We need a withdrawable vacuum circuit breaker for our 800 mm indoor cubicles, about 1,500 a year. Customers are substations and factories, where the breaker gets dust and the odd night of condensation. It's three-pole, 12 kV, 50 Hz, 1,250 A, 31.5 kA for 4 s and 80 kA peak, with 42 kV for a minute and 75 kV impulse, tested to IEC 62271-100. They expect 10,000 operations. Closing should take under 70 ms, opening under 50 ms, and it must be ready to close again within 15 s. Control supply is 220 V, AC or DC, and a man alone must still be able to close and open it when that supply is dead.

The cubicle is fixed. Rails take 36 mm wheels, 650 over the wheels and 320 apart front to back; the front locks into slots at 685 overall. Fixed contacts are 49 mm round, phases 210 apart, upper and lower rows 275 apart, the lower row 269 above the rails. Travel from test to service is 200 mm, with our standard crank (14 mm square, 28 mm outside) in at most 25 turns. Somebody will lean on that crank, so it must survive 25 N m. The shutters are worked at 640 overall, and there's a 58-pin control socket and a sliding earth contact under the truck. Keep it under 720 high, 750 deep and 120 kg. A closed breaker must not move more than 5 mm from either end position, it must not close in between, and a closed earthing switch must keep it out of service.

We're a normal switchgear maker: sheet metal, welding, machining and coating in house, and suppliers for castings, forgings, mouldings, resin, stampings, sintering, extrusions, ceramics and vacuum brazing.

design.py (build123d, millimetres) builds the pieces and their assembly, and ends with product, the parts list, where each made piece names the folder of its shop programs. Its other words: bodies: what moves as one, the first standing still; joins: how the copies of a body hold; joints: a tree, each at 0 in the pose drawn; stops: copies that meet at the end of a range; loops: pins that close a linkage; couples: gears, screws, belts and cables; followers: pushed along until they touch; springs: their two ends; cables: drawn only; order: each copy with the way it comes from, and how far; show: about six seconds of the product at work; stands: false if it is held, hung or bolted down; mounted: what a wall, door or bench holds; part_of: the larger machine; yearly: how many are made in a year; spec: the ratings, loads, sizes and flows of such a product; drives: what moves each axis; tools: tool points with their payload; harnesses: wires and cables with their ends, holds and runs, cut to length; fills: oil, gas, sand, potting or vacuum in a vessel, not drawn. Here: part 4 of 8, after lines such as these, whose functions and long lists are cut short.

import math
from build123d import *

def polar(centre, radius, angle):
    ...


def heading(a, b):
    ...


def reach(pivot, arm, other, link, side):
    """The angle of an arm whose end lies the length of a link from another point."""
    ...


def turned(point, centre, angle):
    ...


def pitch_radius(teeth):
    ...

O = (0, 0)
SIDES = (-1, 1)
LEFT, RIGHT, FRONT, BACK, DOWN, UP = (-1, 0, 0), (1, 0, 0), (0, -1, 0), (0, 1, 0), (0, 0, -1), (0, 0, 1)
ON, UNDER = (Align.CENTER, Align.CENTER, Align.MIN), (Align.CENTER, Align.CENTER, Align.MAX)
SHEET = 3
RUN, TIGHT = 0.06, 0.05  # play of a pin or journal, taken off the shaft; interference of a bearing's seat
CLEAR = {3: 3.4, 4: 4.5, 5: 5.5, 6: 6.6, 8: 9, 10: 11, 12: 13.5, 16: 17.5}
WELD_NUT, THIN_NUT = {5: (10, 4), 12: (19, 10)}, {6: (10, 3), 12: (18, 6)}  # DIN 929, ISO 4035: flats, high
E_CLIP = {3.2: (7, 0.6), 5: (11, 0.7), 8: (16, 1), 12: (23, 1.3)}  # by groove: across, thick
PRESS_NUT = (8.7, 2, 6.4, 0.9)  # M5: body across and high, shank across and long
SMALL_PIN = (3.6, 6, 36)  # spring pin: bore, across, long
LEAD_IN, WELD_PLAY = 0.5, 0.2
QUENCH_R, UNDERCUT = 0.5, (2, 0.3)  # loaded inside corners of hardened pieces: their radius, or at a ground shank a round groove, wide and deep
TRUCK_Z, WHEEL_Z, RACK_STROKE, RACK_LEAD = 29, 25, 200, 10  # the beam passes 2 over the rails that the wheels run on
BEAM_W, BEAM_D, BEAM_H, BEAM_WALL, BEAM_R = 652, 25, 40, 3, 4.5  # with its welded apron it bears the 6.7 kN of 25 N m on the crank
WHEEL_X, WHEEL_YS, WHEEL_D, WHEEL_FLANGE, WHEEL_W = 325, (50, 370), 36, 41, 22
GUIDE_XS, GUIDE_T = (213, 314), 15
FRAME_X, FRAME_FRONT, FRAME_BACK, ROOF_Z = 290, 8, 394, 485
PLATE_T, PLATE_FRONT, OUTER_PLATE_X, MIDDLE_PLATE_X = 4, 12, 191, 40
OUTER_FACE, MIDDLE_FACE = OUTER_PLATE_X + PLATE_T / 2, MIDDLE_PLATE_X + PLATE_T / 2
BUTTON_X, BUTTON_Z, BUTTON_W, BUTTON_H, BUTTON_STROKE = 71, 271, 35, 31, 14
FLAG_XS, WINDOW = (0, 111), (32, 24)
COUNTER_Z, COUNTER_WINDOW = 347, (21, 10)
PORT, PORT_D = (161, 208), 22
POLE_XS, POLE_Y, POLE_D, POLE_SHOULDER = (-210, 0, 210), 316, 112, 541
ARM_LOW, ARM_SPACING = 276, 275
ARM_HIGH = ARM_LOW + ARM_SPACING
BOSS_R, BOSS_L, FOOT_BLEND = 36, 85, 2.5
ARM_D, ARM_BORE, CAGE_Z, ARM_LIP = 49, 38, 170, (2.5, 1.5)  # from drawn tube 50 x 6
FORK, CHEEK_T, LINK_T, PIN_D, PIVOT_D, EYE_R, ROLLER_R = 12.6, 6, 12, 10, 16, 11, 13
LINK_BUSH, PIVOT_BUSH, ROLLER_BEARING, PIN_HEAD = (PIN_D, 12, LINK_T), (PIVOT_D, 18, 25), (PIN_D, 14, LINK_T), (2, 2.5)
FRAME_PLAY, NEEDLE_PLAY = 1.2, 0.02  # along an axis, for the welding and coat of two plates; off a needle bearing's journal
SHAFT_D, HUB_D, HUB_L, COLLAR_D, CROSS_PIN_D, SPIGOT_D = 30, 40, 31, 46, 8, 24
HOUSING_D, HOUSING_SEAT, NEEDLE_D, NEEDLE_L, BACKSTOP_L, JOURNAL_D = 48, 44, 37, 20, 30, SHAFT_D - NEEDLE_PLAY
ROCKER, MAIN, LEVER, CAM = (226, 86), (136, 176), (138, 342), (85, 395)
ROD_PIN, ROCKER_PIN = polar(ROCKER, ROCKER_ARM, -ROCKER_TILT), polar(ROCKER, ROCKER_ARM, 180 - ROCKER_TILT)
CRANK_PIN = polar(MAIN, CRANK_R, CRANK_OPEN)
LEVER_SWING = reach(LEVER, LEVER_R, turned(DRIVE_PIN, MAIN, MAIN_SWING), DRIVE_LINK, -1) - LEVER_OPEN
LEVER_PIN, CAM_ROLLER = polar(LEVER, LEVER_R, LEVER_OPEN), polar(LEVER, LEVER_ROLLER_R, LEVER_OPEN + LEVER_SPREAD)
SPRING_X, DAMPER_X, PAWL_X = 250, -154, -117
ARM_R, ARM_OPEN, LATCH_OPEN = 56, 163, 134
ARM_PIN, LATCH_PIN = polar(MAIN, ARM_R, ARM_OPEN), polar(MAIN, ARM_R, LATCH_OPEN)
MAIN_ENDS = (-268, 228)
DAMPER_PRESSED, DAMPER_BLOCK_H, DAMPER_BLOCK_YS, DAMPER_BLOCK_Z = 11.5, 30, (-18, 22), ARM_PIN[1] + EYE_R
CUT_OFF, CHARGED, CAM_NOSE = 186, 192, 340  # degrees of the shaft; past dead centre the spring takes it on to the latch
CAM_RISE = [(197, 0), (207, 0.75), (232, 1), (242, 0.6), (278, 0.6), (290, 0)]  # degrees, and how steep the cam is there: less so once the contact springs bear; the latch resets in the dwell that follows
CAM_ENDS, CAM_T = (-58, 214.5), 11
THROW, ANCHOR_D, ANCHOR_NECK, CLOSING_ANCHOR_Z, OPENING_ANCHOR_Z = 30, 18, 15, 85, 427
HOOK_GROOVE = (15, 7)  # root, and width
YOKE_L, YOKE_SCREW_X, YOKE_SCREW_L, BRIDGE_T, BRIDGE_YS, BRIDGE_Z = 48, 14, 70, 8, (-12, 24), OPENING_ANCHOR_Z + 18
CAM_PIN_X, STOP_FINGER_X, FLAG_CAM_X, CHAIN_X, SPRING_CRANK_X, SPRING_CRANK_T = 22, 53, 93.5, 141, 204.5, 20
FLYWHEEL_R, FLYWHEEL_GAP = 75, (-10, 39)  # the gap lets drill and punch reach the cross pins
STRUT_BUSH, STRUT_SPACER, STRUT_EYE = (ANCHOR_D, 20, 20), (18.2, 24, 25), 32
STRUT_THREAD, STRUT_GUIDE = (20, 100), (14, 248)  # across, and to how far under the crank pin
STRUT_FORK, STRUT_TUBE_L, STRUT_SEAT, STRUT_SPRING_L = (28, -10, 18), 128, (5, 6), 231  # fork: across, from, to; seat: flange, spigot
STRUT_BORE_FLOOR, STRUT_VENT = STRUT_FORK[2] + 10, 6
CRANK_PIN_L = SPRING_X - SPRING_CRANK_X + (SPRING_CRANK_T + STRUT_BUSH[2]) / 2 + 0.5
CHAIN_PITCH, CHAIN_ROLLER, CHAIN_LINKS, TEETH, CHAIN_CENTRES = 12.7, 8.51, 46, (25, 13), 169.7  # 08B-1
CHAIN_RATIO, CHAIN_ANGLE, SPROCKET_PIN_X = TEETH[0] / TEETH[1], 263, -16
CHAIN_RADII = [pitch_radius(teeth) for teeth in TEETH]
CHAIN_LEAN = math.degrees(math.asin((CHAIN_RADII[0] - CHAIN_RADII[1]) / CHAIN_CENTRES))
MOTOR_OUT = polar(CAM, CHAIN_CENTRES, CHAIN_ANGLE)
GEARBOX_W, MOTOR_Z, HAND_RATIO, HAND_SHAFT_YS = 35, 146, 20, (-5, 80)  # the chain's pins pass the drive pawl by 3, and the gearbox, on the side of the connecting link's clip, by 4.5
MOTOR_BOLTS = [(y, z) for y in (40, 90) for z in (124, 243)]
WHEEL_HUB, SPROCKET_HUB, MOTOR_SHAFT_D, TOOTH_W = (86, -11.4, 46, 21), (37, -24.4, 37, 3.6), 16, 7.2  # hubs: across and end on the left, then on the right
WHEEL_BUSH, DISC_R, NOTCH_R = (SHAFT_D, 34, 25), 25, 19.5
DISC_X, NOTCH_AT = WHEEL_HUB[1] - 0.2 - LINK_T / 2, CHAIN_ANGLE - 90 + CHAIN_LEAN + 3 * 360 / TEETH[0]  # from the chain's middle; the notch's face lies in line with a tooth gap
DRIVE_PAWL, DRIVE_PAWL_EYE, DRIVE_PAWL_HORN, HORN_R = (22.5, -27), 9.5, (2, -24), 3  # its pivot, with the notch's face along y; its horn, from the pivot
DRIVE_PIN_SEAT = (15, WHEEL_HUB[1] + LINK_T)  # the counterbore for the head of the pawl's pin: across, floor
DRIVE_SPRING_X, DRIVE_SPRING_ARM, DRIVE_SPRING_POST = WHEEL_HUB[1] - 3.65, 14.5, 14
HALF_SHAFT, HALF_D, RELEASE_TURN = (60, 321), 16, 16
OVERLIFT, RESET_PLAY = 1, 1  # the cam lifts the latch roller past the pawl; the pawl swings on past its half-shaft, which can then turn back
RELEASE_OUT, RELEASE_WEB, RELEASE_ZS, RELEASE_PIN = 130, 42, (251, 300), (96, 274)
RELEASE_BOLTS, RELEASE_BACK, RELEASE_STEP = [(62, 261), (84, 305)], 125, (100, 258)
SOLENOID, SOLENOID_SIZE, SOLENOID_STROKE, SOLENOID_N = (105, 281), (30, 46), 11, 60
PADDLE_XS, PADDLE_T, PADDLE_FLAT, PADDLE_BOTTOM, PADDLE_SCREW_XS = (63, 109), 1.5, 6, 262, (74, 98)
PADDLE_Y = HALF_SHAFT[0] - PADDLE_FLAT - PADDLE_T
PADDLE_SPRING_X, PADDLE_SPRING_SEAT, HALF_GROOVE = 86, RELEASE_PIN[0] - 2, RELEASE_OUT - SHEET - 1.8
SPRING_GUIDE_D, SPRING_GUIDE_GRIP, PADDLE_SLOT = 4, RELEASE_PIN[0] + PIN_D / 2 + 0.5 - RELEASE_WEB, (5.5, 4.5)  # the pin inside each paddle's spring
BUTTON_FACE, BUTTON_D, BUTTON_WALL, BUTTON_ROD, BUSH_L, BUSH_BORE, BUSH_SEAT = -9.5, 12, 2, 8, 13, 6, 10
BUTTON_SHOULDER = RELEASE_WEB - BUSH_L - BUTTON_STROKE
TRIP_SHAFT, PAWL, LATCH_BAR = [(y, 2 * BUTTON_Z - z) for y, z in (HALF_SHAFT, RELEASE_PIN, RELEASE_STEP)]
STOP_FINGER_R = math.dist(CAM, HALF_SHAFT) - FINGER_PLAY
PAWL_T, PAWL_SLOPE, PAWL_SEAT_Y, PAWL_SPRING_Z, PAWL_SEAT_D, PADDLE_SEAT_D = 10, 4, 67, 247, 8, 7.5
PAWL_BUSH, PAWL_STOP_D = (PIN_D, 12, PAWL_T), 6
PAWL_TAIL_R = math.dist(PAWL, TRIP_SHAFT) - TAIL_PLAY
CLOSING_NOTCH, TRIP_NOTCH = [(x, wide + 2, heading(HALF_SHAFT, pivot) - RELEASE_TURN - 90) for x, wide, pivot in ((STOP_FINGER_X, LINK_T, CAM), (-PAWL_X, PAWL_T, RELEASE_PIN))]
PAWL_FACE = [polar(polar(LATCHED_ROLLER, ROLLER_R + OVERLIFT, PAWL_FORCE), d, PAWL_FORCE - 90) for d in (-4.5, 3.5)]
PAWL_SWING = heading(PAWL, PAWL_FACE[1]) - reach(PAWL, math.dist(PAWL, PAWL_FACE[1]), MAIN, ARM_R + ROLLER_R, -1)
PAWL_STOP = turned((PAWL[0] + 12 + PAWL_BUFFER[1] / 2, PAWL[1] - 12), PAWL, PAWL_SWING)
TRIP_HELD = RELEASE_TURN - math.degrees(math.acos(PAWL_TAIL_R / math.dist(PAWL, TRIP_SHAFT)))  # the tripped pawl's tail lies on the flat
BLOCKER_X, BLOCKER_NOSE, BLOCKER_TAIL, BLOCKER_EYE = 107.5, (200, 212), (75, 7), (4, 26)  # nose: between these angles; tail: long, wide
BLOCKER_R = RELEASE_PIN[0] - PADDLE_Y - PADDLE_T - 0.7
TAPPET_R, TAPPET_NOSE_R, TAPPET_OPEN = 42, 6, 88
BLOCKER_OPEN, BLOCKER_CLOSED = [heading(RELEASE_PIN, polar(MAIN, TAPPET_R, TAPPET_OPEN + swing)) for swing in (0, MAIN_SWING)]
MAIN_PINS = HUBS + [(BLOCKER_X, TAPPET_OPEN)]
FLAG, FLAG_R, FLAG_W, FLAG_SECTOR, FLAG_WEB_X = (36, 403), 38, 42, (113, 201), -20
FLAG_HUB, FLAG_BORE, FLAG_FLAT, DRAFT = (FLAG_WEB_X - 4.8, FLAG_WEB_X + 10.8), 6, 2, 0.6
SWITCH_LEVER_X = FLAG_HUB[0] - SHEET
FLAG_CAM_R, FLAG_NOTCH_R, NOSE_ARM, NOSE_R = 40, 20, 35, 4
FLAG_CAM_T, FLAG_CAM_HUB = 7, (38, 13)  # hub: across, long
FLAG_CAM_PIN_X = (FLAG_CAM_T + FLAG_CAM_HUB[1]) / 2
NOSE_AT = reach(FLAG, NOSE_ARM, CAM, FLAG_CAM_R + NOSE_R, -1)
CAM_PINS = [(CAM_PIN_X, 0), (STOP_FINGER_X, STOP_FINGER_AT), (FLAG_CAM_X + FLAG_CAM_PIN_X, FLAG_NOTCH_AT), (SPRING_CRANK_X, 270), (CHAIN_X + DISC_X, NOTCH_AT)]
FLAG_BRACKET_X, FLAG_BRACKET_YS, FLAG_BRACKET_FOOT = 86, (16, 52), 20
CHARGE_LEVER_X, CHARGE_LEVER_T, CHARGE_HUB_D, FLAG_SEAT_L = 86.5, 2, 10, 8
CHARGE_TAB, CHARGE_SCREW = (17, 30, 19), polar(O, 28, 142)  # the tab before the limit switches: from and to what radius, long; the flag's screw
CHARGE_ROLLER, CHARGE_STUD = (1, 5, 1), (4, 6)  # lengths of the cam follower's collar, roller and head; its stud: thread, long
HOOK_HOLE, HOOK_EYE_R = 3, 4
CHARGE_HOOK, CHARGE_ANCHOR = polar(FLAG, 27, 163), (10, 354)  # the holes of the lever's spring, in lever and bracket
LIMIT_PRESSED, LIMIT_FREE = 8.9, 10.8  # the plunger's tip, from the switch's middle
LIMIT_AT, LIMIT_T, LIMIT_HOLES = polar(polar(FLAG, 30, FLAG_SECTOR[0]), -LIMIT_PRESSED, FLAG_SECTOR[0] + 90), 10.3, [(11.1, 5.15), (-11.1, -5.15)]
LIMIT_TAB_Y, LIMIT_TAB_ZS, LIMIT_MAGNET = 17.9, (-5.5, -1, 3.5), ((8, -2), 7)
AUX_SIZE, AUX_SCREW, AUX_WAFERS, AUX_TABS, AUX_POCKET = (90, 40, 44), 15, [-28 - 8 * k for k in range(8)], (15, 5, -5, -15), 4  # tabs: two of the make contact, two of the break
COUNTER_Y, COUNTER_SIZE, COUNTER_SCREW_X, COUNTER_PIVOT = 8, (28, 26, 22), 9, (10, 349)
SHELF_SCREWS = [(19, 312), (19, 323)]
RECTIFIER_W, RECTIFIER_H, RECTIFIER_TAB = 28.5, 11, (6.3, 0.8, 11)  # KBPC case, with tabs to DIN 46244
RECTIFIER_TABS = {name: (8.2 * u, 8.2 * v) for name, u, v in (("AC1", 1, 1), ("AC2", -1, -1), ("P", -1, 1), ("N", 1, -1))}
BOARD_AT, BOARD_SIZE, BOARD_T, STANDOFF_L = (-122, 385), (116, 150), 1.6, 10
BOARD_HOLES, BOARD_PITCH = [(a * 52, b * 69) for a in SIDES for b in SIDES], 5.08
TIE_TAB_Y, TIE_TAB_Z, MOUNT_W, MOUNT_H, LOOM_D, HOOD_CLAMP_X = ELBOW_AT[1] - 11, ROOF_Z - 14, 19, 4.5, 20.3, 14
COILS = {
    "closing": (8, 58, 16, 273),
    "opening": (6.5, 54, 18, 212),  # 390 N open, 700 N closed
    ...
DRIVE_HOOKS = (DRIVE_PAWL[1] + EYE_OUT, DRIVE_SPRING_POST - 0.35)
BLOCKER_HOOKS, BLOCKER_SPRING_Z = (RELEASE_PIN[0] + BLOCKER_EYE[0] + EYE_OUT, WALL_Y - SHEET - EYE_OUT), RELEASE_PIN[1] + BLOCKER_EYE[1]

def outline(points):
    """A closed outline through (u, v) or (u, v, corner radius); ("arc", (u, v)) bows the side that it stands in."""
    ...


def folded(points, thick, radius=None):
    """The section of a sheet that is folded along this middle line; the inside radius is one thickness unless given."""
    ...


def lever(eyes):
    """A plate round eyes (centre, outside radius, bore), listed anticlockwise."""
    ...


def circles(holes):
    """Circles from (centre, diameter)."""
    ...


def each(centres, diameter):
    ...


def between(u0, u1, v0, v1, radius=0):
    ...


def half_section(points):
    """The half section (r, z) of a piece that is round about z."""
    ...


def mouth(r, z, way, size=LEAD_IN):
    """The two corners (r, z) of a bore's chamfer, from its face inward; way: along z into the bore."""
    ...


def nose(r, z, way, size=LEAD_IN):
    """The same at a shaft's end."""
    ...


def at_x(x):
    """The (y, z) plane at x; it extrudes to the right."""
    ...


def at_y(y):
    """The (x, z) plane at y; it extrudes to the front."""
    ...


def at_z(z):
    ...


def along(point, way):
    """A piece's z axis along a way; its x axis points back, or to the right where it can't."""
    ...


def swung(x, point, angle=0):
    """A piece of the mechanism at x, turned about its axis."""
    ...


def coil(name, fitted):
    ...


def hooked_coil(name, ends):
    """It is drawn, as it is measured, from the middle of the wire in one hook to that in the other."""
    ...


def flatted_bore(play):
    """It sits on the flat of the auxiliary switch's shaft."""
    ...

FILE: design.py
def make_roller():
    with BuildPart() as roller:
        Cylinder(ROLLER_R, LINK_T, align=ON)
        Hole((ROLLER_BEARING[1] - NEEDLE_PLAY) / 2)
        chamfer(roller.edges().filter_by(GeomType.CIRCLE), LEAD_IN)
    return roller.part


def pinned_shaft(ends, pins):
    with BuildPart() as shaft:
        extrude(at_x(ends[0]) * circles([(O, JOURNAL_D)]), ends[1] - ends[0])
        chamfer(shaft.edges().filter_by(GeomType.CIRCLE), 1)
        with Locations([swung(x, O, angle) for x, angle in pins]):
            Cylinder(CROSS_PIN_D / 2, 2 * SHAFT_D, mode=Mode.SUBTRACT)
        for x, way in zip(ends, (1, -1)):
            revolve(outline([(x, 0), (x, 2), (x + way * 3.5, 0)]), Axis.X, mode=Mode.SUBTRACT)  # centres, 60 degrees
    return shaft.part


def make_main_shaft():
    return pinned_shaft(MAIN_ENDS, MAIN_PINS)


OPENING_HOOKS = [z + s * (pin + COILS["opening"][0]) / 2 for s, z, pin in ((-1, ARM_PIN[1], PIN_D), (1, OPENING_ANCHOR_Z, HOOK_GROOVE[0]))]


def make_opening_spring():
    return hooked_coil("opening", OPENING_HOOKS)


def make_spring_yoke():
    """The opening spring is hooked on slack; two screws then draw the yoke up by 42."""
    with BuildPart() as yoke:
        Cylinder(ANCHOR_D / 2, YOKE_L)
        chamfer(yoke.edges().filter_by(GeomType.CIRCLE), LEAD_IN)
        Torus(sum(HOOK_GROOVE) / 2, HOOK_GROOVE[1] / 2, mode=Mode.SUBTRACT)
        extrude(at_y(0) * circles(each([(0, s * YOKE_SCREW_X) for s in SIDES], 8)), ANCHOR_D, both=True, mode=Mode.SUBTRACT)
    return yoke.part


def make_damper_block():
    """Its underside stops the main shaft when open."""
    with BuildPart() as block:
        extrude(between(PLATE_T - OUTER_FACE - DAMPER_X, 16, *DAMPER_BLOCK_YS), DAMPER_BLOCK_H)
        Hole(10)
    return block.part


def make_damper_body():
    with BuildPart() as body:
        revolve(half_section([(3.25, 0), (8.5, 0), (8.5, -3), (10, -3), (10, -71), (8.5, -71), (8.5, -79), (0, -79), (0, -27), (3.25, -27)]), Axis.Z)
        for s in SIDES:
            extrude(at_z(-79) * between(-10, 10, s * 7.4, s * 10), 6, mode=Mode.SUBTRACT)
    return body.part


def make_damper_rod():
    with BuildPart() as rod:
        revolve(half_section([(0, -12.6), (3.15, -12.6), (3.15, 15.5), (7.5, 15.5), (7.5, 20.4), (5.4, 22.5), (0, 22.5)]), Axis.Z)
    return rod.part


# Charging shaft and its drive

def make_cam_shaft():
    return pinned_shaft(CAM_ENDS, CAM_PINS)


def cam_lift(turn):
    """The lever's swing after this turn of the shaft."""
    def risen(to):
        runs = [(min(max(to - start, 0), end - start), slope, (last - slope) / (end - start)) for (start, slope), (end, last) in zip(CAM_RISE, CAM_RISE[1:])]
        return sum(run * (slope + change * run / 2) for run, slope, change in runs)

    return LEVER_SWING * risen(turn) / risen(CAM_NOSE)


def cam_flank(turn):
    """Where the roller touches the cam after this turn of the shaft."""
    def roller(angle):
        centre = turned(CAM_ROLLER, LEVER, cam_lift(angle))
        return polar(O, math.dist(CAM, centre), heading(CAM, centre) - angle)

    return polar(roller(turn), ROLLER_R, heading(roller(turn - 0.001), roller(turn + 0.001)) - 90)


def make_closing_cam():
    start, end = CAM_RISE[0][0], CAM_RISE[-1][0]
    rise = [cam_flank(start + (end - start) * k / 32) for k in range(33)]
    with BuildPart() as cam:
        with BuildSketch(at_x(0)) as flank:
            with BuildLine():
                ThreePointArc(cam_flank(-40), cam_flank(90), rise[0])
                Spline(*rise)
                ThreePointArc(rise[-1], cam_flank((end + CAM_NOSE) / 2), cam_flank(CAM_NOSE))
                Line(cam_flank(CAM_NOSE), cam_flank(-40))
            make_face()
            fillet(flank.vertices().sort_by_distance((*cam_flank(-40), 0))[0], 6.5)
        extrude(amount=CAM_T / 2, both=True)
        extrude(at_x(0) * circles([(O, COLLAR_D)]), MIDDLE_FACE - PLATE_T - 0.3)
        fillet(cam.edges(Select.NEW), QUENCH_R)
        extrude(at_x(0) * circles([(O, SHAFT_D)]), MIDDLE_FACE, both=True, mode=Mode.SUBTRACT)
        with Locations((CAM_PIN_X, 0, 0)):
            Hole(CROSS_PIN_D / 2)
    return cam.part


def make_stop_finger():
    """Its flank along y lands on the closing half-shaft."""
    r = COLLAR_D / 2
    with BuildPart() as finger:
        extrude(at_x(0) * outline([polar(O, r, 65), ("arc", (-r, 0)), polar(O, r, -80), polar(O, STOP_FINGER_R - 1, -7), (STOP_FINGER_R, 0), (56, 0, 10)]), LINK_T / 2, both=True)
        extrude(at_x(0) * circles([(O, SHAFT_D)]), LINK_T, both=True, mode=Mode.SUBTRACT)
        Hole(CROSS_PIN_D / 2)
    return finger.part


def flag_cam_blank(thick):
    wall = NOSE_R + 0.1
    with BuildPart(mode=Mode.PRIVATE) as blank:
        with BuildSketch(at_x(-FLAG_CAM_T / 2)):
            add(outline([(FLAG_NOTCH_R, -4), (FLAG_NOTCH_R, wall, 3), (math.sqrt(FLAG_CAM_R**2 - wall**2), wall), ("arc", polar(O, FLAG_CAM_R, 120)), polar(O, FLAG_CAM_R, 235), ("arc", polar(O, 30, 295))]))
            Circle(SHAFT_D / 2, mode=Mode.SUBTRACT)
        extrude(amount=thick)
    return blank.part


def make_flag_cam():
    """The charge lever's roller drops into its notch just past dead centre. It is pinned through a hub, so that its track is unbroken."""
    across, long = FLAG_CAM_HUB
    with BuildPart() as cam:
        add(flag_cam_blank(FLAG_CAM_T))
        revolve(between(FLAG_CAM_T / 2, FLAG_CAM_T / 2 + long, SHAFT_D / 2, across / 2), Axis.X)
        with Locations((FLAG_CAM_PIN_X, 0, 0)):
            Hole(CROSS_PIN_D / 2)
    return cam.part

def make_spring_crank():
    """It is the shaft's flywheel too: it carries the cam through the contact springs, and slows it, so that the trip latch sets within its dwell."""
    near, far = FLYWHEEL_GAP
    half = [(near, math.sqrt(FLYWHEEL_R**2 - near**2)), (near, 25, 4), (10, 25), (THROW - 6, SMALL_PIN[2] / 2), (far, SMALL_PIN[2] / 2, 4), (far, math.sqrt(FLYWHEEL_R**2 - far**2))]
    with BuildPart() as crank:
        with BuildSketch(at_x(0)):
            add(outline([*half, ("arc", (FLYWHEEL_R, 0)), *[(y, -z, *corner) for y, z, *corner in half[::-1]], ("arc", (-FLYWHEEL_R, 0))]))
            add(circles([(O, SHAFT_D), ((THROW, 0), ANCHOR_D)]), mode=Mode.SUBTRACT)
        extrude(amount=SPRING_CRANK_T / 2, both=True)
        Hole(CROSS_PIN_D / 2)
        with Locations((0, THROW, 0)):
            Hole(SMALL_PIN[1] / 2)
    return crank.part


def make_crank_pin():
    r, head, top, (wide, deep) = (ANCHOR_D - RUN / 2) / 2, ANCHOR_D / 2 + 3, CRANK_PIN_L + 4, UNDERCUT
    with BuildPart() as pin:
        revolve(half_section([O, *nose(r, 0, 1, 0.8), (r, CRANK_PIN_L), (head, CRANK_PIN_L), *nose(head, top, -1)[::-1], (0, top)]), Axis.Z)
        revolve(Plane.XZ * between(ANCHOR_D / 2 - deep, ANCHOR_D, CRANK_PIN_L - wide, CRANK_PIN_L, wide / 2), Axis.Z, mode=Mode.SUBTRACT)
        extrude(at_x(0) * circles([((0, SPRING_CRANK_T / 2), SMALL_PIN[1])]), ANCHOR_D, both=True, mode=Mode.SUBTRACT)
    return pin.part


def make_strut_rod():
    """Its origin is the crank pin. The strut goes in slack; its nuts are then run down by 42, to load the closing spring."""
    eye, r, guide, thread_end, tip = STRUT_EYE / 2, STRUT_THREAD[0] / 2, (STRUT_GUIDE[0] - 0.1) / 2, -STRUT_THREAD[1], -STRUT_GUIDE[1]
    with BuildPart() as rod:
        revolve(half_section([(0, tip), *nose(guide, tip, 1, 1), (guide, thread_end), *nose(r, thread_end, 1, 1), (r, -eye), (eye, -eye), *nose(eye, eye, -1, 2)[::-1], (0, eye)]), Axis.Z)
        for s in SIDES:
            extrude(between(s * STRUT_BUSH[2] / 2, s * STRUT_EYE, -eye, eye), eye, both=True, mode=Mode.SUBTRACT)
        extrude(at_x(0) * circles([(O, STRUT_BUSH[1])]), eye, both=True, mode=Mode.SUBTRACT)
        revolve(half_section([(0, tip), (2, tip), (0, tip + 3.5)]), Axis.Z, mode=Mode.SUBTRACT)  # centre, 60 degrees
    return rod.part


def make_strut_tube():
    """Its origin is the anchor, on which its fork rocks. The rod slides in its bore, which is vented into the fork."""
    (across, low, shoulder), r, bore, vent = STRUT_FORK, STRUT_THREAD[0] / 2, STRUT_GUIDE[0] / 2, STRUT_VENT / 2
    with BuildPart() as tube:
        revolve(half_section([(vent, low), *nose(across / 2, low, 1), (across / 2, shoulder), (r, shoulder), *nose(r, STRUT_TUBE_L, -1)[::-1],
                              (bore, STRUT_TUBE_L), (bore, STRUT_BORE_FLOOR), (vent, STRUT_BORE_FLOOR - (bore - vent) * math.tan(math.radians(20)))]), Axis.Z)
        with BuildSketch(at_x(0)):
            with Locations((0, low)):
                SlotCenterToCenter(-2 * low, ANCHOR_NECK + 0.1, rotation=90)
        extrude(amount=across, both=True, mode=Mode.SUBTRACT)
    return tube.part


def make_strut_seat():
    """The spring stands on z = 0."""
    (wire, outside), (flange, spigot), bore = COILS["closing"][:2], STRUT_SEAT, STRUT_THREAD[0] / 2 + 0.1
    r = outside / 2 - wire - 0.5
    with BuildPart() as seat:
        revolve(half_section([(bore, -flange), *nose(outside / 2, -flange, 1), (outside / 2, 0), (r, 0), *nose(r, spigot, -1, 1.5)[::-1], (bore, spigot)]), Axis.Z)
    return seat.part


def make_closing_spring():
    return coil("closing", STRUT_SPRING_L)


def make_drive_disc():
    """The drive pawl pushes on the face of its notch, which lies along y."""
    with BuildPart() as disc:
        with BuildSketch(at_x(0)):
            Circle(DISC_R)
            Circle(SHAFT_D / 2, mode=Mode.SUBTRACT)
            add(between(NOTCH_R, 2 * DISC_R, -DISC_R, 0, QUENCH_R), mode=Mode.SUBTRACT)
        extrude(amount=LINK_T / 2, both=True)
        Hole(CROSS_PIN_D / 2)
    return disc.part


def make_drive_pawl():
    """Drawn in the notch, about its pivot on the chain wheel. At full charge the lifter throws it out by its horn, and motor or hand crank run on free."""
    long, eye, lug, horn = -DRIVE_PAWL[1], DRIVE_PAWL_EYE, DRIVE_SPRING_ARM + 3.5, DRIVE_PAWL_HORN
    tip = [polar(O, long, 83), ("arc", (0, long)), polar(O, long, 95)]
    with BuildPart() as pawl:
        with BuildSketch(at_x(0)):
            add(outline([*tip, (-2.4, 10.5, 2), (-eye, 4.5, 6), (-eye, -3, 8), polar(horn, HORN_R, 205), ("arc", polar(horn, HORN_R, 270)), polar(horn, HORN_R, 325), (lug, -6, 3), (lug, 0), (eye, 0, 1)]))
            Circle(PIN_D / 2, mode=Mode.SUBTRACT)
        extrude(amount=LINK_T / 2, both=True)
        extrude(circles([((DRIVE_SPRING_X - DISC_X, DRIVE_SPRING_ARM), 3)]), -6, mode=Mode.SUBTRACT)
    return pawl.part


def make_drive_pawl_spring():
    return hooked_coil("drive pawl", DRIVE_HOOKS)


def sprocket_blank(teeth, bore, hub):
    (across, left, boss, right), tip, side = hub, pitch_radius(teeth) + 2.5, TOOTH_W / 2
    rim = [(across / 2, left), (across / 2, -side, 1), (tip - 6, -side), (tip, -2), (tip, 2), (tip - 6, side)] + [(boss / 2, side, 1), (boss / 2, right)] * (right > side)
    with BuildPart(mode=Mode.PRIVATE) as blank:
        revolve(outline([(x, r, *corner) for r, x, *corner in mouth(bore / 2, left, 1)[::-1] + rim + mouth(bore / 2, right, -1)]), Axis.X)
    return blank.part


def sprocket(teeth, bore, hub):
    """For chain 08B-1; a gap lies on y."""
    blank, r, seat, flank = sprocket_blank(teeth, bore, hub), pitch_radius(teeth), 0.505 * CHAIN_ROLLER + 0.1, 0.12 * CHAIN_ROLLER * (teeth + 2)
    root, centre = [polar((r, 0), far, 110 + 45 / teeth) for far in (seat, seat + flank)]
    middle, end = [turned(root, centre, math.degrees(run / flank)) for run in (3, 6.5)]
    gap = outline([root, ("arc", (r - seat, 0)), (root[0], -root[1]), ("arc", (middle[0], -middle[1])), (end[0], -end[1]), (r + 5.5, 0), end, ("arc", middle)])
    with BuildPart(mode=Mode.PRIVATE) as wheel:
        add(blank)
        with BuildSketch(at_x(0)):
            with PolarLocations(0, teeth):
                add(gap)
        extrude(amount=TOOTH_W, both=True, mode=Mode.SUBTRACT)
    return wheel.part


def make_chain_wheel():
    blank = sprocket(TEETH[0], WHEEL_BUSH[1], WHEEL_HUB)
    with BuildPart() as wheel:
        add(blank)
        extrude(at_x(0) * circles([(DRIVE_PAWL, PIN_D)]), WHEEL_BUSH[2], both=True, mode=Mode.SUBTRACT)
        extrude(at_x(DRIVE_PIN_SEAT[1]) * circles([(DRIVE_PAWL, DRIVE_PIN_SEAT[0])]), TOOTH_W, mode=Mode.SUBTRACT)
        extrude(at_x(WHEEL_HUB[1]) * circles([((DRIVE_PAWL[0] + DRIVE_SPRING_ARM, DRIVE_SPRING_POST), 3)]), 7, mode=Mode.SUBTRACT)
    return wheel.part


def make_motor_sprocket():
    blank = sprocket(TEETH[1], MOTOR_SHAFT_D, SPROCKET_HUB)
    with BuildPart() as wheel:
        add(blank)
        with Locations((SPROCKET_PIN_X, 0, 0)):
            Hole(SMALL_PIN[1] / 2)
    return wheel.part


CHAIN_RUN = CHAIN_CENTRES * math.cos(math.radians(CHAIN_LEAN)) / CHAIN_PITCH


def chain_pin(k):
    """Pins count from where the front run leaves the chain wheel."""
    leave, wrap = CHAIN_ANGLE - 90 + CHAIN_LEAN, TEETH[1] * (0.5 - CHAIN_LEAN / 180)
    back = CHAIN_ANGLE + 90 - CHAIN_LEAN
    if k < CHAIN_RUN:
        return polar(polar(CAM, CHAIN_RADII[0], leave), k * CHAIN_PITCH, leave + 90)
    if k < CHAIN_RUN + wrap:
        return polar(MOTOR_OUT, CHAIN_RADII[1], leave + (k - CHAIN_RUN) * 360 / TEETH[1])
    if k < 2 * CHAIN_RUN + wrap:
        return polar(polar(MOTOR_OUT, CHAIN_RADII[1], back), (k - CHAIN_RUN - wrap) * CHAIN_PITCH, back + 90)
    return polar(CAM, CHAIN_RADII[0], back + (k - 2 * CHAIN_RUN - wrap) * 360 / TEETH[0])


MOTOR_SHAFT = swung(CHAIN_X, MOTOR_OUT, heading(MOTOR_OUT, chain_pin(math.ceil(CHAIN_RUN))))


def make_chain():
    pins = [chain_pin(k) for k in range(CHAIN_LINKS)]
    links = [Pos((a[0] + b[0]) / 2, (a[1] + b[1]) / 2) * Rot(0, 0, heading(a, b)) for a, b in zip(pins, pins[1:] + pins[:1])]
    with BuildPart() as chain:
        extrude(at_x(0) * circles(each(pins, 4.45)), 8.5, both=True)
        extrude(at_x(0) * circles(each(pins, CHAIN_ROLLER)), 3.9, both=True)
        for x, places in ((4.7, links[::2]), (6.5, links[1::2])):
            with BuildSketch(at_x(-x), at_x(x)):
                with Locations(places):
                    SlotCenterToCenter(CHAIN_PITCH, 11.8)
            extrude(amount=0.8, both=True)
    return chain.part


def make_gear_motor():
    """x = 0 is its mounting face."""
    hand_x = PORT[0] - OUTER_FACE + PLATE_T
    with BuildPart() as motor:
        extrude(at_x(-GEARBOX_W) * between(30, 100, 112, 255, 10), GEARBOX_W)
        revolve(Pos(-GEARBOX_W, 65, MOTOR_Z) * outline([O, (0, 31), (-70, 31), (-70, 29), (-88, 29, 5), (-88, 10), (-92, 10), (-92, 0)]), Axis((0, 65, MOTOR_Z), RIGHT))
        extrude(at_y(30) * circles([((hand_x, PORT[1]), 2 * (GEARBOX_W + hand_x) - 0.2)]), 14)
        extrude(at_y(HAND_SHAFT_YS[1]) * circles([((hand_x, PORT[1]), 12.1)]), HAND_SHAFT_YS[1], mode=Mode.SUBTRACT)
        extrude(at_x(hand_x) * circles([(MOTOR_OUT, 26)]), 5.1, both=True, mode=Mode.SUBTRACT)
        extrude(at_x(-GEARBOX_W) * circles([(MOTOR_OUT, 16.1)]), 25, mode=Mode.SUBTRACT)
        extrude(at_x(-12) * circles(each(MOTOR_BOLTS, 6)), 12, mode=Mode.SUBTRACT)
    return motor.part


def make_motor_shaft():
    """x = 0 is the chain's middle."""
    with BuildPart() as shaft:
        extrude(at_x(-25) * circles([(O, MOTOR_SHAFT_D - 0.02)]), 60)
        extrude(at_x(PORT[0] - CHAIN_X) * circles([(O, 24)]), 5, both=True)  # the worm wheel
        with Locations((SPROCKET_PIN_X, 0, 0)):
            Hole(SMALL_PIN[1] / 2)
    return shaft.part


def make_hand_shaft():
    """The charging crank engages its slot."""
    with BuildPart() as shaft:
        Cylinder(6, HAND_SHAFT_YS[1] - HAND_SHAFT_YS[0], align=UNDER)
        Box(3, 12, 12, mode=Mode.SUBTRACT)
    return shaft.part


# Releases

def make_release_bracket():
    h, (low, high) = SHEET / 2, RELEASE_ZS
    bend, step = RELEASE_WEB + 2 * SHEET, [(RELEASE_STEP[0], low, 1), RELEASE_STEP, (RELEASE_BACK, RELEASE_STEP[1], 6)]  # for the latch bar
    stop = (PAWL_STOP[0], 2 * BUTTON_Z - PAWL_STOP[1])
    pegs = [((-PAWL_X, 2 * BUTTON_Z - PAWL_SPRING_Z), 3), ((PADDLE_SPRING_X, RELEASE_PIN[1]), CLEAR[SPRING_GUIDE_D])]
    with BuildPart() as bracket:
        extrude(at_z(low) * folded([(MIDDLE_FACE + h, bend + 1), (MIDDLE_FACE + h, RELEASE_WEB + h), (RELEASE_OUT - h, RELEASE_WEB + h), (RELEASE_OUT - h, bend + 1)], SHEET), high - low)
        for x, neck, holes in ((MIDDLE_FACE, [], each(RELEASE_BOLTS, PRESS_NUT[2])), (RELEASE_OUT - SHEET, [(82, high, 10)], [(stop, PAWL_STOP_D)])):
            extrude(at_x(x) * outline([(bend, low), *step, (RELEASE_BACK, high - 6, 6), *neck, (72, HALF_SHAFT[1] + 14, 8), (bend, HALF_SHAFT[1] + 14, 6)]), SHEET)
            extrude(at_x(x) * circles([(HALF_SHAFT, HALF_D), (RELEASE_PIN, PIN_D)] + holes), SHEET, mode=Mode.SUBTRACT)
        extrude(at_y(RELEASE_WEB + SHEET) * circles([((BUTTON_X, BUTTON_Z), BUSH_SEAT), (SOLENOID, 12)] + pegs), SHEET, mode=Mode.SUBTRACT)
    return bracket.part


def half_shaft(notch_x, notch_w, turn):
    """Cut to its axis where the latch passes; once it has turned, that flat looks at the latch's pivot."""
    with BuildPart() as shaft:
        extrude(at_x(MIDDLE_FACE + 0.2) * circles([(O, HALF_D - RUN)]), RELEASE_OUT - MIDDLE_FACE)
        chamfer(shaft.edges().filter_by(GeomType.CIRCLE), 0.4)
        revolve(between(HALF_GROOVE, HALF_GROOVE + E_CLIP[12][1] + 0.05, 6, HALF_D), Axis.X, mode=Mode.SUBTRACT)
        extrude(at_y(-PADDLE_FLAT) * between(PADDLE_XS[0] - 0.5, PADDLE_XS[1] + 0.5, -HALF_D, HALF_D), HALF_D, mode=Mode.SUBTRACT)
        extrude(at_y(0) * circles(each([(x, 0) for x in PADDLE_SCREW_XS], 4)), HALF_D, both=True, mode=Mode.SUBTRACT)
        extrude(swung(notch_x, O, turn) * (at_y(0) * between(-notch_w / 2, notch_w / 2, 0, HALF_D, QUENCH_R)), HALF_D, both=True, mode=Mode.SUBTRACT)
    return shaft.part


def make_closing_half_shaft():
    return half_shaft(*CLOSING_NOTCH)


def make_trip_half_shaft():
    return half_shaft(*TRIP_NOTCH)


def make_paddle():
    """Its origin lies on the half-shaft's axis."""
    with BuildPart() as paddle:
        extrude(at_y(-PADDLE_FLAT) * between(*PADDLE_XS, PADDLE_BOTTOM - HALF_SHAFT[1], 7, 3), PADDLE_T)
        with BuildSketch(at_y(-PADDLE_FLAT)):
            add(circles(each([(x, 0) for x in PADDLE_SCREW_XS], CLEAR[4])))
            with Locations((PADDLE_SPRING_X, RELEASE_PIN[1] - HALF_SHAFT[1])):
                SlotOverall(*PADDLE_SLOT, rotation=90)
        extrude(amount=PADDLE_T, mode=Mode.SUBTRACT)
    return paddle.part


def make_release_pin():
    """It seats the paddle's spring and its guide pin, and carries the closing interlock or the trip pawl."""
    with BuildPart() as pin:
        extrude(at_x(MIDDLE_FACE + 0.1) * circles([(O, PIN_D - RUN)]), RELEASE_OUT - MIDDLE_FACE)
        chamfer(pin.edges().filter_by(GeomType.CIRCLE), 0.4)
        extrude(at_y(PADDLE_SPRING_SEAT - RELEASE_PIN[0]) * circles([((PADDLE_SPRING_X, 0), PADDLE_SEAT_D)]), PIN_D, mode=Mode.SUBTRACT)
        extrude(at_y(0) * circles([((PADDLE_SPRING_X, 0), SPRING_GUIDE_D + 0.2)]), PIN_D, both=True, mode=Mode.SUBTRACT)
    return pin.part


def paddle_back(turn):
    """Where the spring's rim meets the paddle."""
    return HALF_SHAFT[0] + ((HALF_SHAFT[1] - RELEASE_PIN[1] + COILS["paddle"][1] / 2) * math.sin(math.radians(turn)) - PADDLE_FLAT) / math.cos(math.radians(turn))


def make_closing_paddle_spring():
    return coil("paddle", PADDLE_SPRING_SEAT - paddle_back(0))


def make_trip_paddle_spring():
    return coil("paddle", PADDLE_SPRING_SEAT - paddle_back(TRIP_HELD))


def make_trip_pawl():
    """Drawn tripped about its pivot: the latch roller lies on its hollow flank, its tail on the half-shaft's flat."""
    toe, corner = [turned(p, PAWL, -PAWL_SWING) for p in PAWL_FACE]
    tail = reach(PAWL, PAWL_TAIL_R, TRIP_SHAFT, HALF_D / 2 + RESET_PLAY, 1) - PAWL_SWING
    flank, throat, (y, z) = ARM_R + ROLLER_R, polar(PAWL, PAWL_TAIL_R, heading(PAWL, toe)), PAWL
    points = [polar(PAWL, PAWL_TAIL_R, tail), ("arc", polar(PAWL, PAWL_TAIL_R, tail + 5)), throat, toe, corner,
              ("arc", polar(MAIN, flank, LATCH_OPEN)), polar(MAIN, flank, LATCH_OPEN - 10), (y + 12, z - 20, 4), (y + 12, z + 12, 11), (y - 10, z + 12, 11),
              (PAWL_SEAT_Y, z - 12, 4), (PAWL_SEAT_Y, z - (y - PAWL_SEAT_Y) * math.tan(math.radians(tail)))]
    with BuildPart() as pawl:
        extrude(Pos(0, -y, -z) * (at_x(0) * outline(points)), PAWL_T / 2, both=True)
        fillet(pawl.edges().filter_by(Axis.X).sort_by_distance((0, throat[0] - y, throat[1] - z))[0], 3.5)
        extrude(at_x(0) * circles([(O, PAWL_BUSH[1])]), PAWL_T, both=True, mode=Mode.SUBTRACT)
        extrude(at_y(PAWL_SEAT_Y + 3 - y) * circles([((0, PAWL_SPRING_Z - z), PAWL_SEAT_D)]), 3, mode=Mode.SUBTRACT)
    return pawl.part


def make_pawl_spring():
    return coil("pawl", PAWL_SEAT_Y + 3 - RELEASE_WEB - SHEET)


def make_closing_interlock():
    """Drawn about its pivot, held down by the open breaker. Once that has closed and the paddle is back, its nose springs up behind the paddle,
    so that the recharged closing spring can't be let off with no load."""
    (long, wide), (y, z) = BLOCKER_TAIL, BLOCKER_EYE
    top, middle, bottom = [polar(O, BLOCKER_R, angle) for angle in (BLOCKER_NOSE[0], sum(BLOCKER_NOSE) / 2, BLOCKER_NOSE[1])]
    root, tip, heel = [turned(point, O, BLOCKER_OPEN) for point in ((32, TAPPET_NOSE_R), (long, TAPPET_NOSE_R), (long, TAPPET_NOSE_R + wide))]
    with BuildPart() as blocker:
        with BuildSketch(at_x(0)):
            add(outline([top, ("arc", middle), bottom, (*root, 8), (*tip, 2), (*heel, 3), (y, z - 4), (y, z + 6, 2), (y - 12, z + 6, 4), (-14, top[1], 5)]))
            Circle(PIN_D / 2, mode=Mode.SUBTRACT)
        extrude(amount=CHEEK_T / 2, both=True)
        extrude(at_y(y) * circles([((0, z), 3)]), 7, mode=Mode.SUBTRACT)
    return blocker.part


def make_closing_interlock_spring():
    return hooked_coil("closing interlock", BLOCKER_HOOKS)


def make_interlock_tappet():
    """Its back is hollow, for the tip of the interlock's tail."""
    r, tip = COLLAR_D / 2, (TAPPET_R, 0)
    lean = math.degrees(math.acos((r - TAPPET_NOSE_R) / TAPPET_R))
    with BuildPart() as tappet:
        with BuildSketch(at_x(0)):
            add(outline([polar(tip, TAPPET_NOSE_R, -115), ("arc", polar(tip, TAPPET_NOSE_R, 0)), polar(tip, TAPPET_NOSE_R, lean), polar(O, r, lean), ("arc", (-r, 0)), polar(O, r, -20), (r + 2, 1.5, 4)]))
            Circle(SHAFT_D / 2, mode=Mode.SUBTRACT)
        extrude(amount=LINK_T / 2, both=True)
        Hole(CROSS_PIN_D / 2)
    return tappet.part


def make_button():
    """Its face lies on z = 0."""
    u, v, r = BUTTON_W / 2, BUTTON_H / 2, BUTTON_ROD / 2
    with BuildPart() as button:
        extrude(at_z(BUTTON_D) * between(-u, u, -v, v, 1.5), -BUTTON_D, taper=1)
        fillet(button.edges().group_by(Axis.Z)[0], 1.2)
        extrude(at_z(BUTTON_D) * between(BUTTON_WALL - u, u - BUTTON_WALL, BUTTON_WALL - v, v - BUTTON_WALL, 1), BUTTON_WALL - BUTTON_D, taper=1, mode=Mode.SUBTRACT)
        revolve(half_section([(r - 0.08, BUTTON_WALL), (r + 1.3, BUTTON_WALL), (r + 1.2, BUTTON_D), (r + 0.02, BUTTON_D)]), Axis.Z)
        fillet(button.faces().filter_by(Plane.XY).group_by(Axis.Z)[1].edges(), 0.5)
    return button.part


def make_button_rod():
    """z is the product's y. Its shoulder stops on the bush when pressed, its E-clip when let go."""
    r, head, front, clip = (BUSH_BORE - RUN) / 2, BUTTON_ROD / 2 + 0.05, BUTTON_FACE + BUTTON_WALL, RELEASE_WEB + SHEET
    with BuildPart() as rod:
        revolve(half_section([(0, front), *nose(head - 0.095, front, 1), (head, BUTTON_FACE + BUTTON_D), (head, BUTTON_SHOULDER), (r, BUTTON_SHOULDER), (r, clip), (2.5, clip), (2.5, clip + 0.75), (r, clip + 0.75), (r, PADDLE_Y, 2.9), (0, PADDLE_Y)]), Axis.Z)
    return rod.part


def make_button_bush():
    """Its spigot is pressed into the bracket's web, and ends flush with it."""
    r, seat = BUSH_BORE / 2, BUSH_SEAT / 2 + 0.03
    with BuildPart() as bush:
        revolve(half_section([(r, -SHEET), *nose(seat, -SHEET, 1, 0.3), (seat, 0), (7, 0), *nose(7, BUSH_L, -1)[::-1], (r, BUSH_L)]), Axis.Z)
    return bush.part


def make_button_spring():
    return coil("button", RELEASE_WEB - BUSH_L - BUTTON_FACE - BUTTON_D)


def make_solenoid():
    r, length = SOLENOID_SIZE[0] / 2, SOLENOID_SIZE[1]
    with BuildPart() as solenoid:
        revolve(half_section([(2.05, -SHEET), (6, -SHEET), (6, 0), (r, 0, 1), (r, length, 1), (0, length), (0, 42), (6.55, 42), (6.55, 9), (2.05, 9)]), Axis.Z)
    return solenoid.part


def make_solenoid_plunger():
    tip = RELEASE_WEB - PADDLE_Y
    with BuildPart() as plunger:
        revolve(half_section([(0, tip), (2, tip, 1.9), (2, 9 + SOLENOID_STROKE), (6.5, 9 + SOLENOID_STROKE), (6.5, 42), (0, 42)]), Axis.Z)
    return plunger.part


# Indicators and controls

def flag_sector(inside, outside):
    start, end = FLAG_SECTOR
    middle = (start + end) / 2
    return at_x(FLAG_WEB_X) * outline([polar(O, inside, start), polar(O, outside, start), ("arc", polar(O, outside, middle)), polar(O, outside, end), polar(O, inside, end), ("arc", polar(O, inside, middle))])


def flag_drum():
    """A sector of a drum behind its window, with a web on the left."""
    web, rim, inside = FLAG_WEB_X + SHEET, FLAG_W / 2, FLAG_R - 2.6
    draft = (rim - FLAG_WEB_X) * math.tan(math.radians(DRAFT))
    with BuildPart(mode=Mode.PRIVATE) as drum:
        revolve(outline([(FLAG_WEB_X, 0), (FLAG_WEB_X, FLAG_R), (rim, FLAG_R - draft), (rim, inside + draft), (web, inside, 0.8), (web, 0)]), Axis.X)
        extrude(flag_sector(5, FLAG_R + 1), rim - FLAG_WEB_X, taper=DRAFT, mode=Mode.INTERSECT)
    return drum.part


def make_position_flag():
    left, right = FLAG_HUB
    with BuildPart() as flag:
        add(flag_drum())
        revolve(outline([(left, 0), (left, 5.9), (FLAG_WEB_X, 6), (right, 5.8), (right, 0)]), Axis.X)
        extrude(at_x(FLAG_HUB[0]) * flatted_bore(0.2), FLAG_HUB[1] - FLAG_HUB[0], taper=DRAFT, mode=Mode.SUBTRACT)
    return flag.part


def make_charge_flag():
    """It only shows: it sits on the charge lever's hub, and is screwed to that lever through a boss."""
    left, right, hub = CHARGE_LEVER_X + CHARGE_LEVER_T - FLAG_XS[1], FLAG_WEB_X + FLAG_SEAT_L, CHARGE_HUB_D / 2 + 2.5
    with BuildPart() as flag:
        add(flag_drum())
        extrude(at_x(FLAG_WEB_X) * circles([(O, 2 * hub)]), right - FLAG_WEB_X, taper=DRAFT)
        extrude(at_x(FLAG_WEB_X) * circles([(CHARGE_SCREW, 8)]), left - FLAG_WEB_X, taper=DRAFT)
        extrude(at_x(FLAG_WEB_X) * circles([(O, CHARGE_HUB_D + 0.3)]), right - FLAG_WEB_X, taper=DRAFT, mode=Mode.SUBTRACT)
        extrude(at_x(left) * circles([(CHARGE_SCREW, CLEAR[3])]), right - left, taper=DRAFT, mode=Mode.SUBTRACT)
        extrude(Rot(FLAG_SECTOR[0], 0, 0) * (at_x(FLAG_WEB_X) * between(CHARGE_TAB[0] - 1, CHARGE_TAB[1] + 1, -2, CHARGE_LEVER_T + 1, 1.5)), SHEET, taper=-DRAFT, mode=Mode.SUBTRACT)  # for the lever's tab
    return flag.part


def make_charge_lever():
    """Its spring keeps its roller on the flag cam. Until the closing spring is charged, its tab holds both limit switches pressed."""
    (near, far, long), t, edge = CHARGE_TAB, CHARGE_LEVER_T, Rot(FLAG_SECTOR[0], 0, 0)
    roller, hook, root = polar(O, NOSE_ARM, NOSE_AT), (CHARGE_HOOK[0] - FLAG[0], CHARGE_HOOK[1] - FLAG[1]), 3 * t
    u, v = turned(roller, O, -FLAG_SECTOR[0])
    relief = [(near - 2 * t, root + t, 1.5), (near, root + t, 1.5), (near, root)]
    plate = [(far, root), (far, 16, 4), (22, 25.5, 4), (15.5, 25.5, 3), (5, 11.5, 8), (u - 5, v + 5, 4.5), (u - 5, v - 5, 4.5), (9, -10, 9), *relief]
    with BuildPart() as arm:
        extrude(edge * (at_x(0) * outline(plate)), t)
        extrude(edge * (at_y(far) * folded([(long, t / 2), (t / 2, t / 2), (t / 2, root)], t)), far - near, dir=-edge.y_axis.direction)
        extrude(at_x(0) * circles([(O, CHARGE_HUB_D), (roller, CHARGE_STUD[0]), (hook, HOOK_HOLE), (CHARGE_SCREW, 3)]), t, mode=Mode.SUBTRACT)
    return arm.part


def make_charge_lever_hub():
    r, long = (CHARGE_HUB_D - RUN) / 2, FLAG_HUB[1] - FLAG_HUB[0]
    with BuildPart() as hub:
        revolve(half_section([(FLAG_BORE / 2, 0), (r, 0), *nose(r, long, -1)[::-1], (FLAG_BORE / 2, long)]), Axis.Z)
    return hub.part


def hook_seats(*plates):
    """Where the charge lever's spring bears in the holes of two plates, each given by its hole's middle and its thickness."""
    wire, outside = COILS["charge lever"][:2]
    r = (outside - wire) / 2
    return [Vector(hole) + (Vector(other) - Vector(hole)).normalized() * (HOOK_HOLE / 2 - r + math.sqrt((r - wire / 2)**2 - thick**2 / 4)) for (hole, thick), (other, _) in zip(plates, plates[::-1])]


CHARGE_HOOKS = hook_seats(((FLAG_BRACKET_X - SHEET / 2, *CHARGE_ANCHOR), SHEET), ((CHARGE_LEVER_X + CHARGE_LEVER_T / 2, *CHARGE_HOOK), CHARGE_LEVER_T))


def make_charge_lever_spring():
    return hooked_coil("charge lever", (0, (CHARGE_HOOKS[1] - CHARGE_HOOKS[0]).length))


LIMIT_SCREWS = [turned((LIMIT_AT[0] + u, LIMIT_AT[1] + v), LIMIT_AT, FLAG_SECTOR[0]) for u, v in LIMIT_HOLES]


def make_flag_bracket():
    """Its foot is welded under the roof, and its leg holds the charge lever's spring. The limit switch is set within the play of its holes."""
    h, (front, back), (y, z) = SHEET / 2, FLAG_BRACKET_YS, CHARGE_ANCHOR
    foot, knee_z, r = ROOF_Z - SHEET - h, FLAG[1] - 9, HOOK_EYE_R
    toe = [(front, z + r, 2), (y - r, z + r, 3), (y - r, z - r, 3), (front + 10, z - r, 5)]
    with BuildPart() as bracket:
        extrude(at_y(back) * folded([(-h, FLAG[1]), (-h, foot), (-FLAG_BRACKET_FOOT, foot)], SHEET), back - front)
        extrude(at_x(-SHEET) * outline([(front, FLAG[1]), *toe, (front + 10, knee_z, 5), (back, knee_z, 6), (back, FLAG[1])]), SHEET)
        extrude(at_x(-SHEET) * circles([(FLAG, 5), (CHARGE_ANCHOR, HOOK_HOLE)] + each(LIMIT_SCREWS, CLEAR[4])), SHEET, mode=Mode.SUBTRACT)
    return bracket.part


def make_limit_switch():
    """It breaks direct current: a magnet in each side blows the arc out of its wide gap."""
    with BuildPart() as switch:
        extrude(at_x(0) * between(-13.9, 13.9, -7.95, 7.95, 2), LIMIT_T)
        with Locations([(LIMIT_T / 2, LIMIT_TAB_Y, z) for z in LIMIT_TAB_ZS]):
            Box(4.8, 8, 0.5)
        extrude(at_x(0) * circles(each(LIMIT_HOLES, 3.1)), LIMIT_T, mode=Mode.SUBTRACT)
        for x, way in ((0, 1), (LIMIT_T, -1)):
            extrude(at_x(x) * circles([LIMIT_MAGNET]), way * 0.3, mode=Mode.SUBTRACT)
        with Locations((LIMIT_T / 2, -6.3, 7.95)):
            Box(4.3, 2.9, 6, align=UNDER, mode=Mode.SUBTRACT)
    return switch.part


def make_limit_plunger():
    """Drawn pressed."""
    with BuildPart() as plunger:
        extrude(at_x(LIMIT_T / 2) * outline([(-7.7, 2.5), (-4.9, 2.5), (-4.9, LIMIT_PRESSED, 1.3), (-7.7, LIMIT_PRESSED, 1.3)]), 2.1, both=True)
    return plunger.part


def make_auxiliary_switch():
    """Eight wafers, each with a make and a break contact; x = 0 is its mounting face."""
    length, deep, high = AUX_SIZE
    with BuildPart() as switch:
        extrude(at_x(-length) * between(-deep / 2, deep / 2, -high / 2, high / 2, 5), length)
        with Locations([(x, deep / 2, 0) for x in AUX_WAFERS]):
            Box(6.5, 2 * AUX_POCKET, high, mode=Mode.SUBTRACT)
        with Locations([along((x, deep / 2 - AUX_POCKET, z), BACK) for x in AUX_WAFERS for z in AUX_TABS]):
            Box(0.5, 4.8, 7, align=ON)
        extrude(at_x(-30) * circles([(O, 6.1)]), 30, mode=Mode.SUBTRACT)
        extrude(at_x(-5.5) * circles(each([(0, s * AUX_SCREW) for s in SIDES], 4)), 5.5, mode=Mode.SUBTRACT)
    return switch.part


def make_auxiliary_shaft():
    hub, end = MIDDLE_FACE + SWITCH_LEVER_X, MIDDLE_FACE + FLAG_HUB[1]
    with BuildPart() as shaft:
        extrude(at_x(-30) * circles([(O, FLAG_BORE)]), 30 + end)
        extrude(at_x(hub) * between(-3, 3, FLAG_FLAT, 4), end - hub, mode=Mode.SUBTRACT)
        extrude(at_x(end) * circles([(O, 3)]), -9, mode=Mode.SUBTRACT)
    return shaft.part


def make_counter():
    with BuildPart() as counter:
        Box(*COUNTER_SIZE)
        with Locations([(4 * k, -COUNTER_SIZE[1] / 2, 0) for k in range(-2, 3)]):
            Box(3.2, 1.6, 7, mode=Mode.SUBTRACT)
        extrude(at_z(-COUNTER_SIZE[2] / 2) * circles(each([(s * COUNTER_SCREW_X, 0) for s in SIDES], 3)), 6, mode=Mode.SUBTRACT)
        extrude(at_x(COUNTER_SIZE[0] / 2 - 10) * circles([((COUNTER_PIVOT[0] - COUNTER_Y, COUNTER_PIVOT[1] - COUNTER_Z), 3.1)]), 10, mode=Mode.SUBTRACT)
    return counter.part


def make_counter_lever():
    with BuildPart() as arm:
        extrude(at_x(0.3) * lever([(O, 3.5, 0), ((0, 27), 1.5, 1)]), 2)
        extrude(at_x(-10) * circles([(O, 3)]), 11)
    return arm.part


def make_counter_shelf():
    x, z = MIDDLE_FACE - PLATE_T - SHEET / 2, COUNTER_Z - (COUNTER_SIZE[2] + SHEET) / 2
    with BuildPart() as shelf:
        extrude(at_y(26) * folded([(-COUNTER_SIZE[0] / 2, z), (x, z), (x, SHELF_SCREWS[0][1] - 7)], SHEET), 26)
        extrude(at_z(z) * circles(each([(s * COUNTER_SCREW_X, COUNTER_Y) for s in SIDES], CLEAR[3])), SHEET, both=True, mode=Mode.SUBTRACT)
        extrude(at_x(x) * circles(each(SHELF_SCREWS, 4)), SHEET, both=True, mode=Mode.SUBTRACT)
    return shelf.part


def make_tie_tab():
    """It bridges the hole under the conduit's elbow; the control cable is tied to it, clear of the hole's edge."""
    top = ROOF_Z - SHEET - TIE_TAB_Z
    half = [(9, -8, 3), (9, top - 5, 1), (20, top - 5, 2), (20, top)]
    with BuildPart() as tab:
        with BuildSketch(at_y(0)):
            add(outline(half + [(-x, *rest) for x, *rest in half[::-1]]))
            add(circles(each([(s * 9, 0) for s in SIDES], 6)), mode=Mode.SUBTRACT)
        extrude(amount=SHEET)
    return tab.part


def make_rectifier():
    half = RECTIFIER_W / 2
    with BuildPart() as rectifier:
        extrude(between(-half, half, -half, half, 3), RECTIFIER_H)
        with Locations([(u, v, RECTIFIER_H) for u, v in RECTIFIER_TABS.values()]):
            Box(*RECTIFIER_TAB, align=ON)
        Hole(2.65)
    return rectifier.part


def board_spot(column, row):
    return BOARD_PITCH * (column - 9.5), BOARD_PITCH * (11 - row)


def make_control_board():
    with BuildPart() as board:
        Box(*BOARD_SIZE, BOARD_T, align=ON)
        extrude(circles(each(BOARD_HOLES, CLEAR[4])), BOARD_T, mode=Mode.SUBTRACT)
    return board.part


def make_board_standoff():
    with BuildPart() as standoff:
        with BuildSketch():
            RegularPolygon(3.5, 6, major_radius=False)
        extrude(amount=STANDOFF_L)
        Cylinder(2, SHEET, align=UNDER)
        extrude(at_z(STANDOFF_L) * circles([(O, 4)]), -7.5, mode=Mode.SUBTRACT)
    return standoff.part


# Where the copies stand

TURNED_OVER = Rot(180, 0, 0)

BEAM_MIDDLE = (BEAM_D / 2, TRUCK_Z)
CATCHES = [along((s * GUIDE_XS[0], 0, TRUCK_Z), BACK) for s in SIDES]
WHEELS = [(s, y) for s in SIDES for y in WHEEL_YS]
HOUSINGS = [along((-OUTER_FACE, *MAIN), RIGHT), along((PLATE_T - MIDDLE_FACE, *MAIN), LEFT), along((MIDDLE_FACE - PLATE_T, *MAIN), RIGHT), along((OUTER_FACE, *MAIN), LEFT),
            along((PLATE_T - MIDDLE_FACE, *CAM), LEFT), along((OUTER_FACE, *CAM), LEFT)]
ARM_PLACES = [Pos(x, POLE_Y + BOSS_L, z) * Rot(-90, 0, 0) for x in POLE_XS for z in (ARM_LOW, ARM_HIGH)]
TULIPS = [place * Pos(0, 0, CAGE_Z) for place in ARM_PLACES]
RELEASES = [Location(), Pos(0, 0, 2 * BUTTON_Z) * Rot(0, 180, 0)]  # closing, trip
HALF_SHAFTS = [place * swung(0, HALF_SHAFT, turn) for place, turn in zip(RELEASES, (0, TRIP_HELD))]
SPRING_GUIDES = [place * along((PADDLE_SPRING_X, RELEASE_WEB, RELEASE_PIN[1]), FRONT) for place in RELEASES]
PAWL_STOP_SEAT = along((SHEET + THIN_NUT[PAWL_STOP_D][1] - RELEASE_OUT, *PAWL_STOP), RIGHT)
LINK_PINS = {f"{name} {k}": (x, point) for name, point in (("crank", CRANK_PIN), ("rocker", ROCKER_PIN), ("rod", ROD_PIN)) for k, x in enumerate(POLE_XS, 1)}
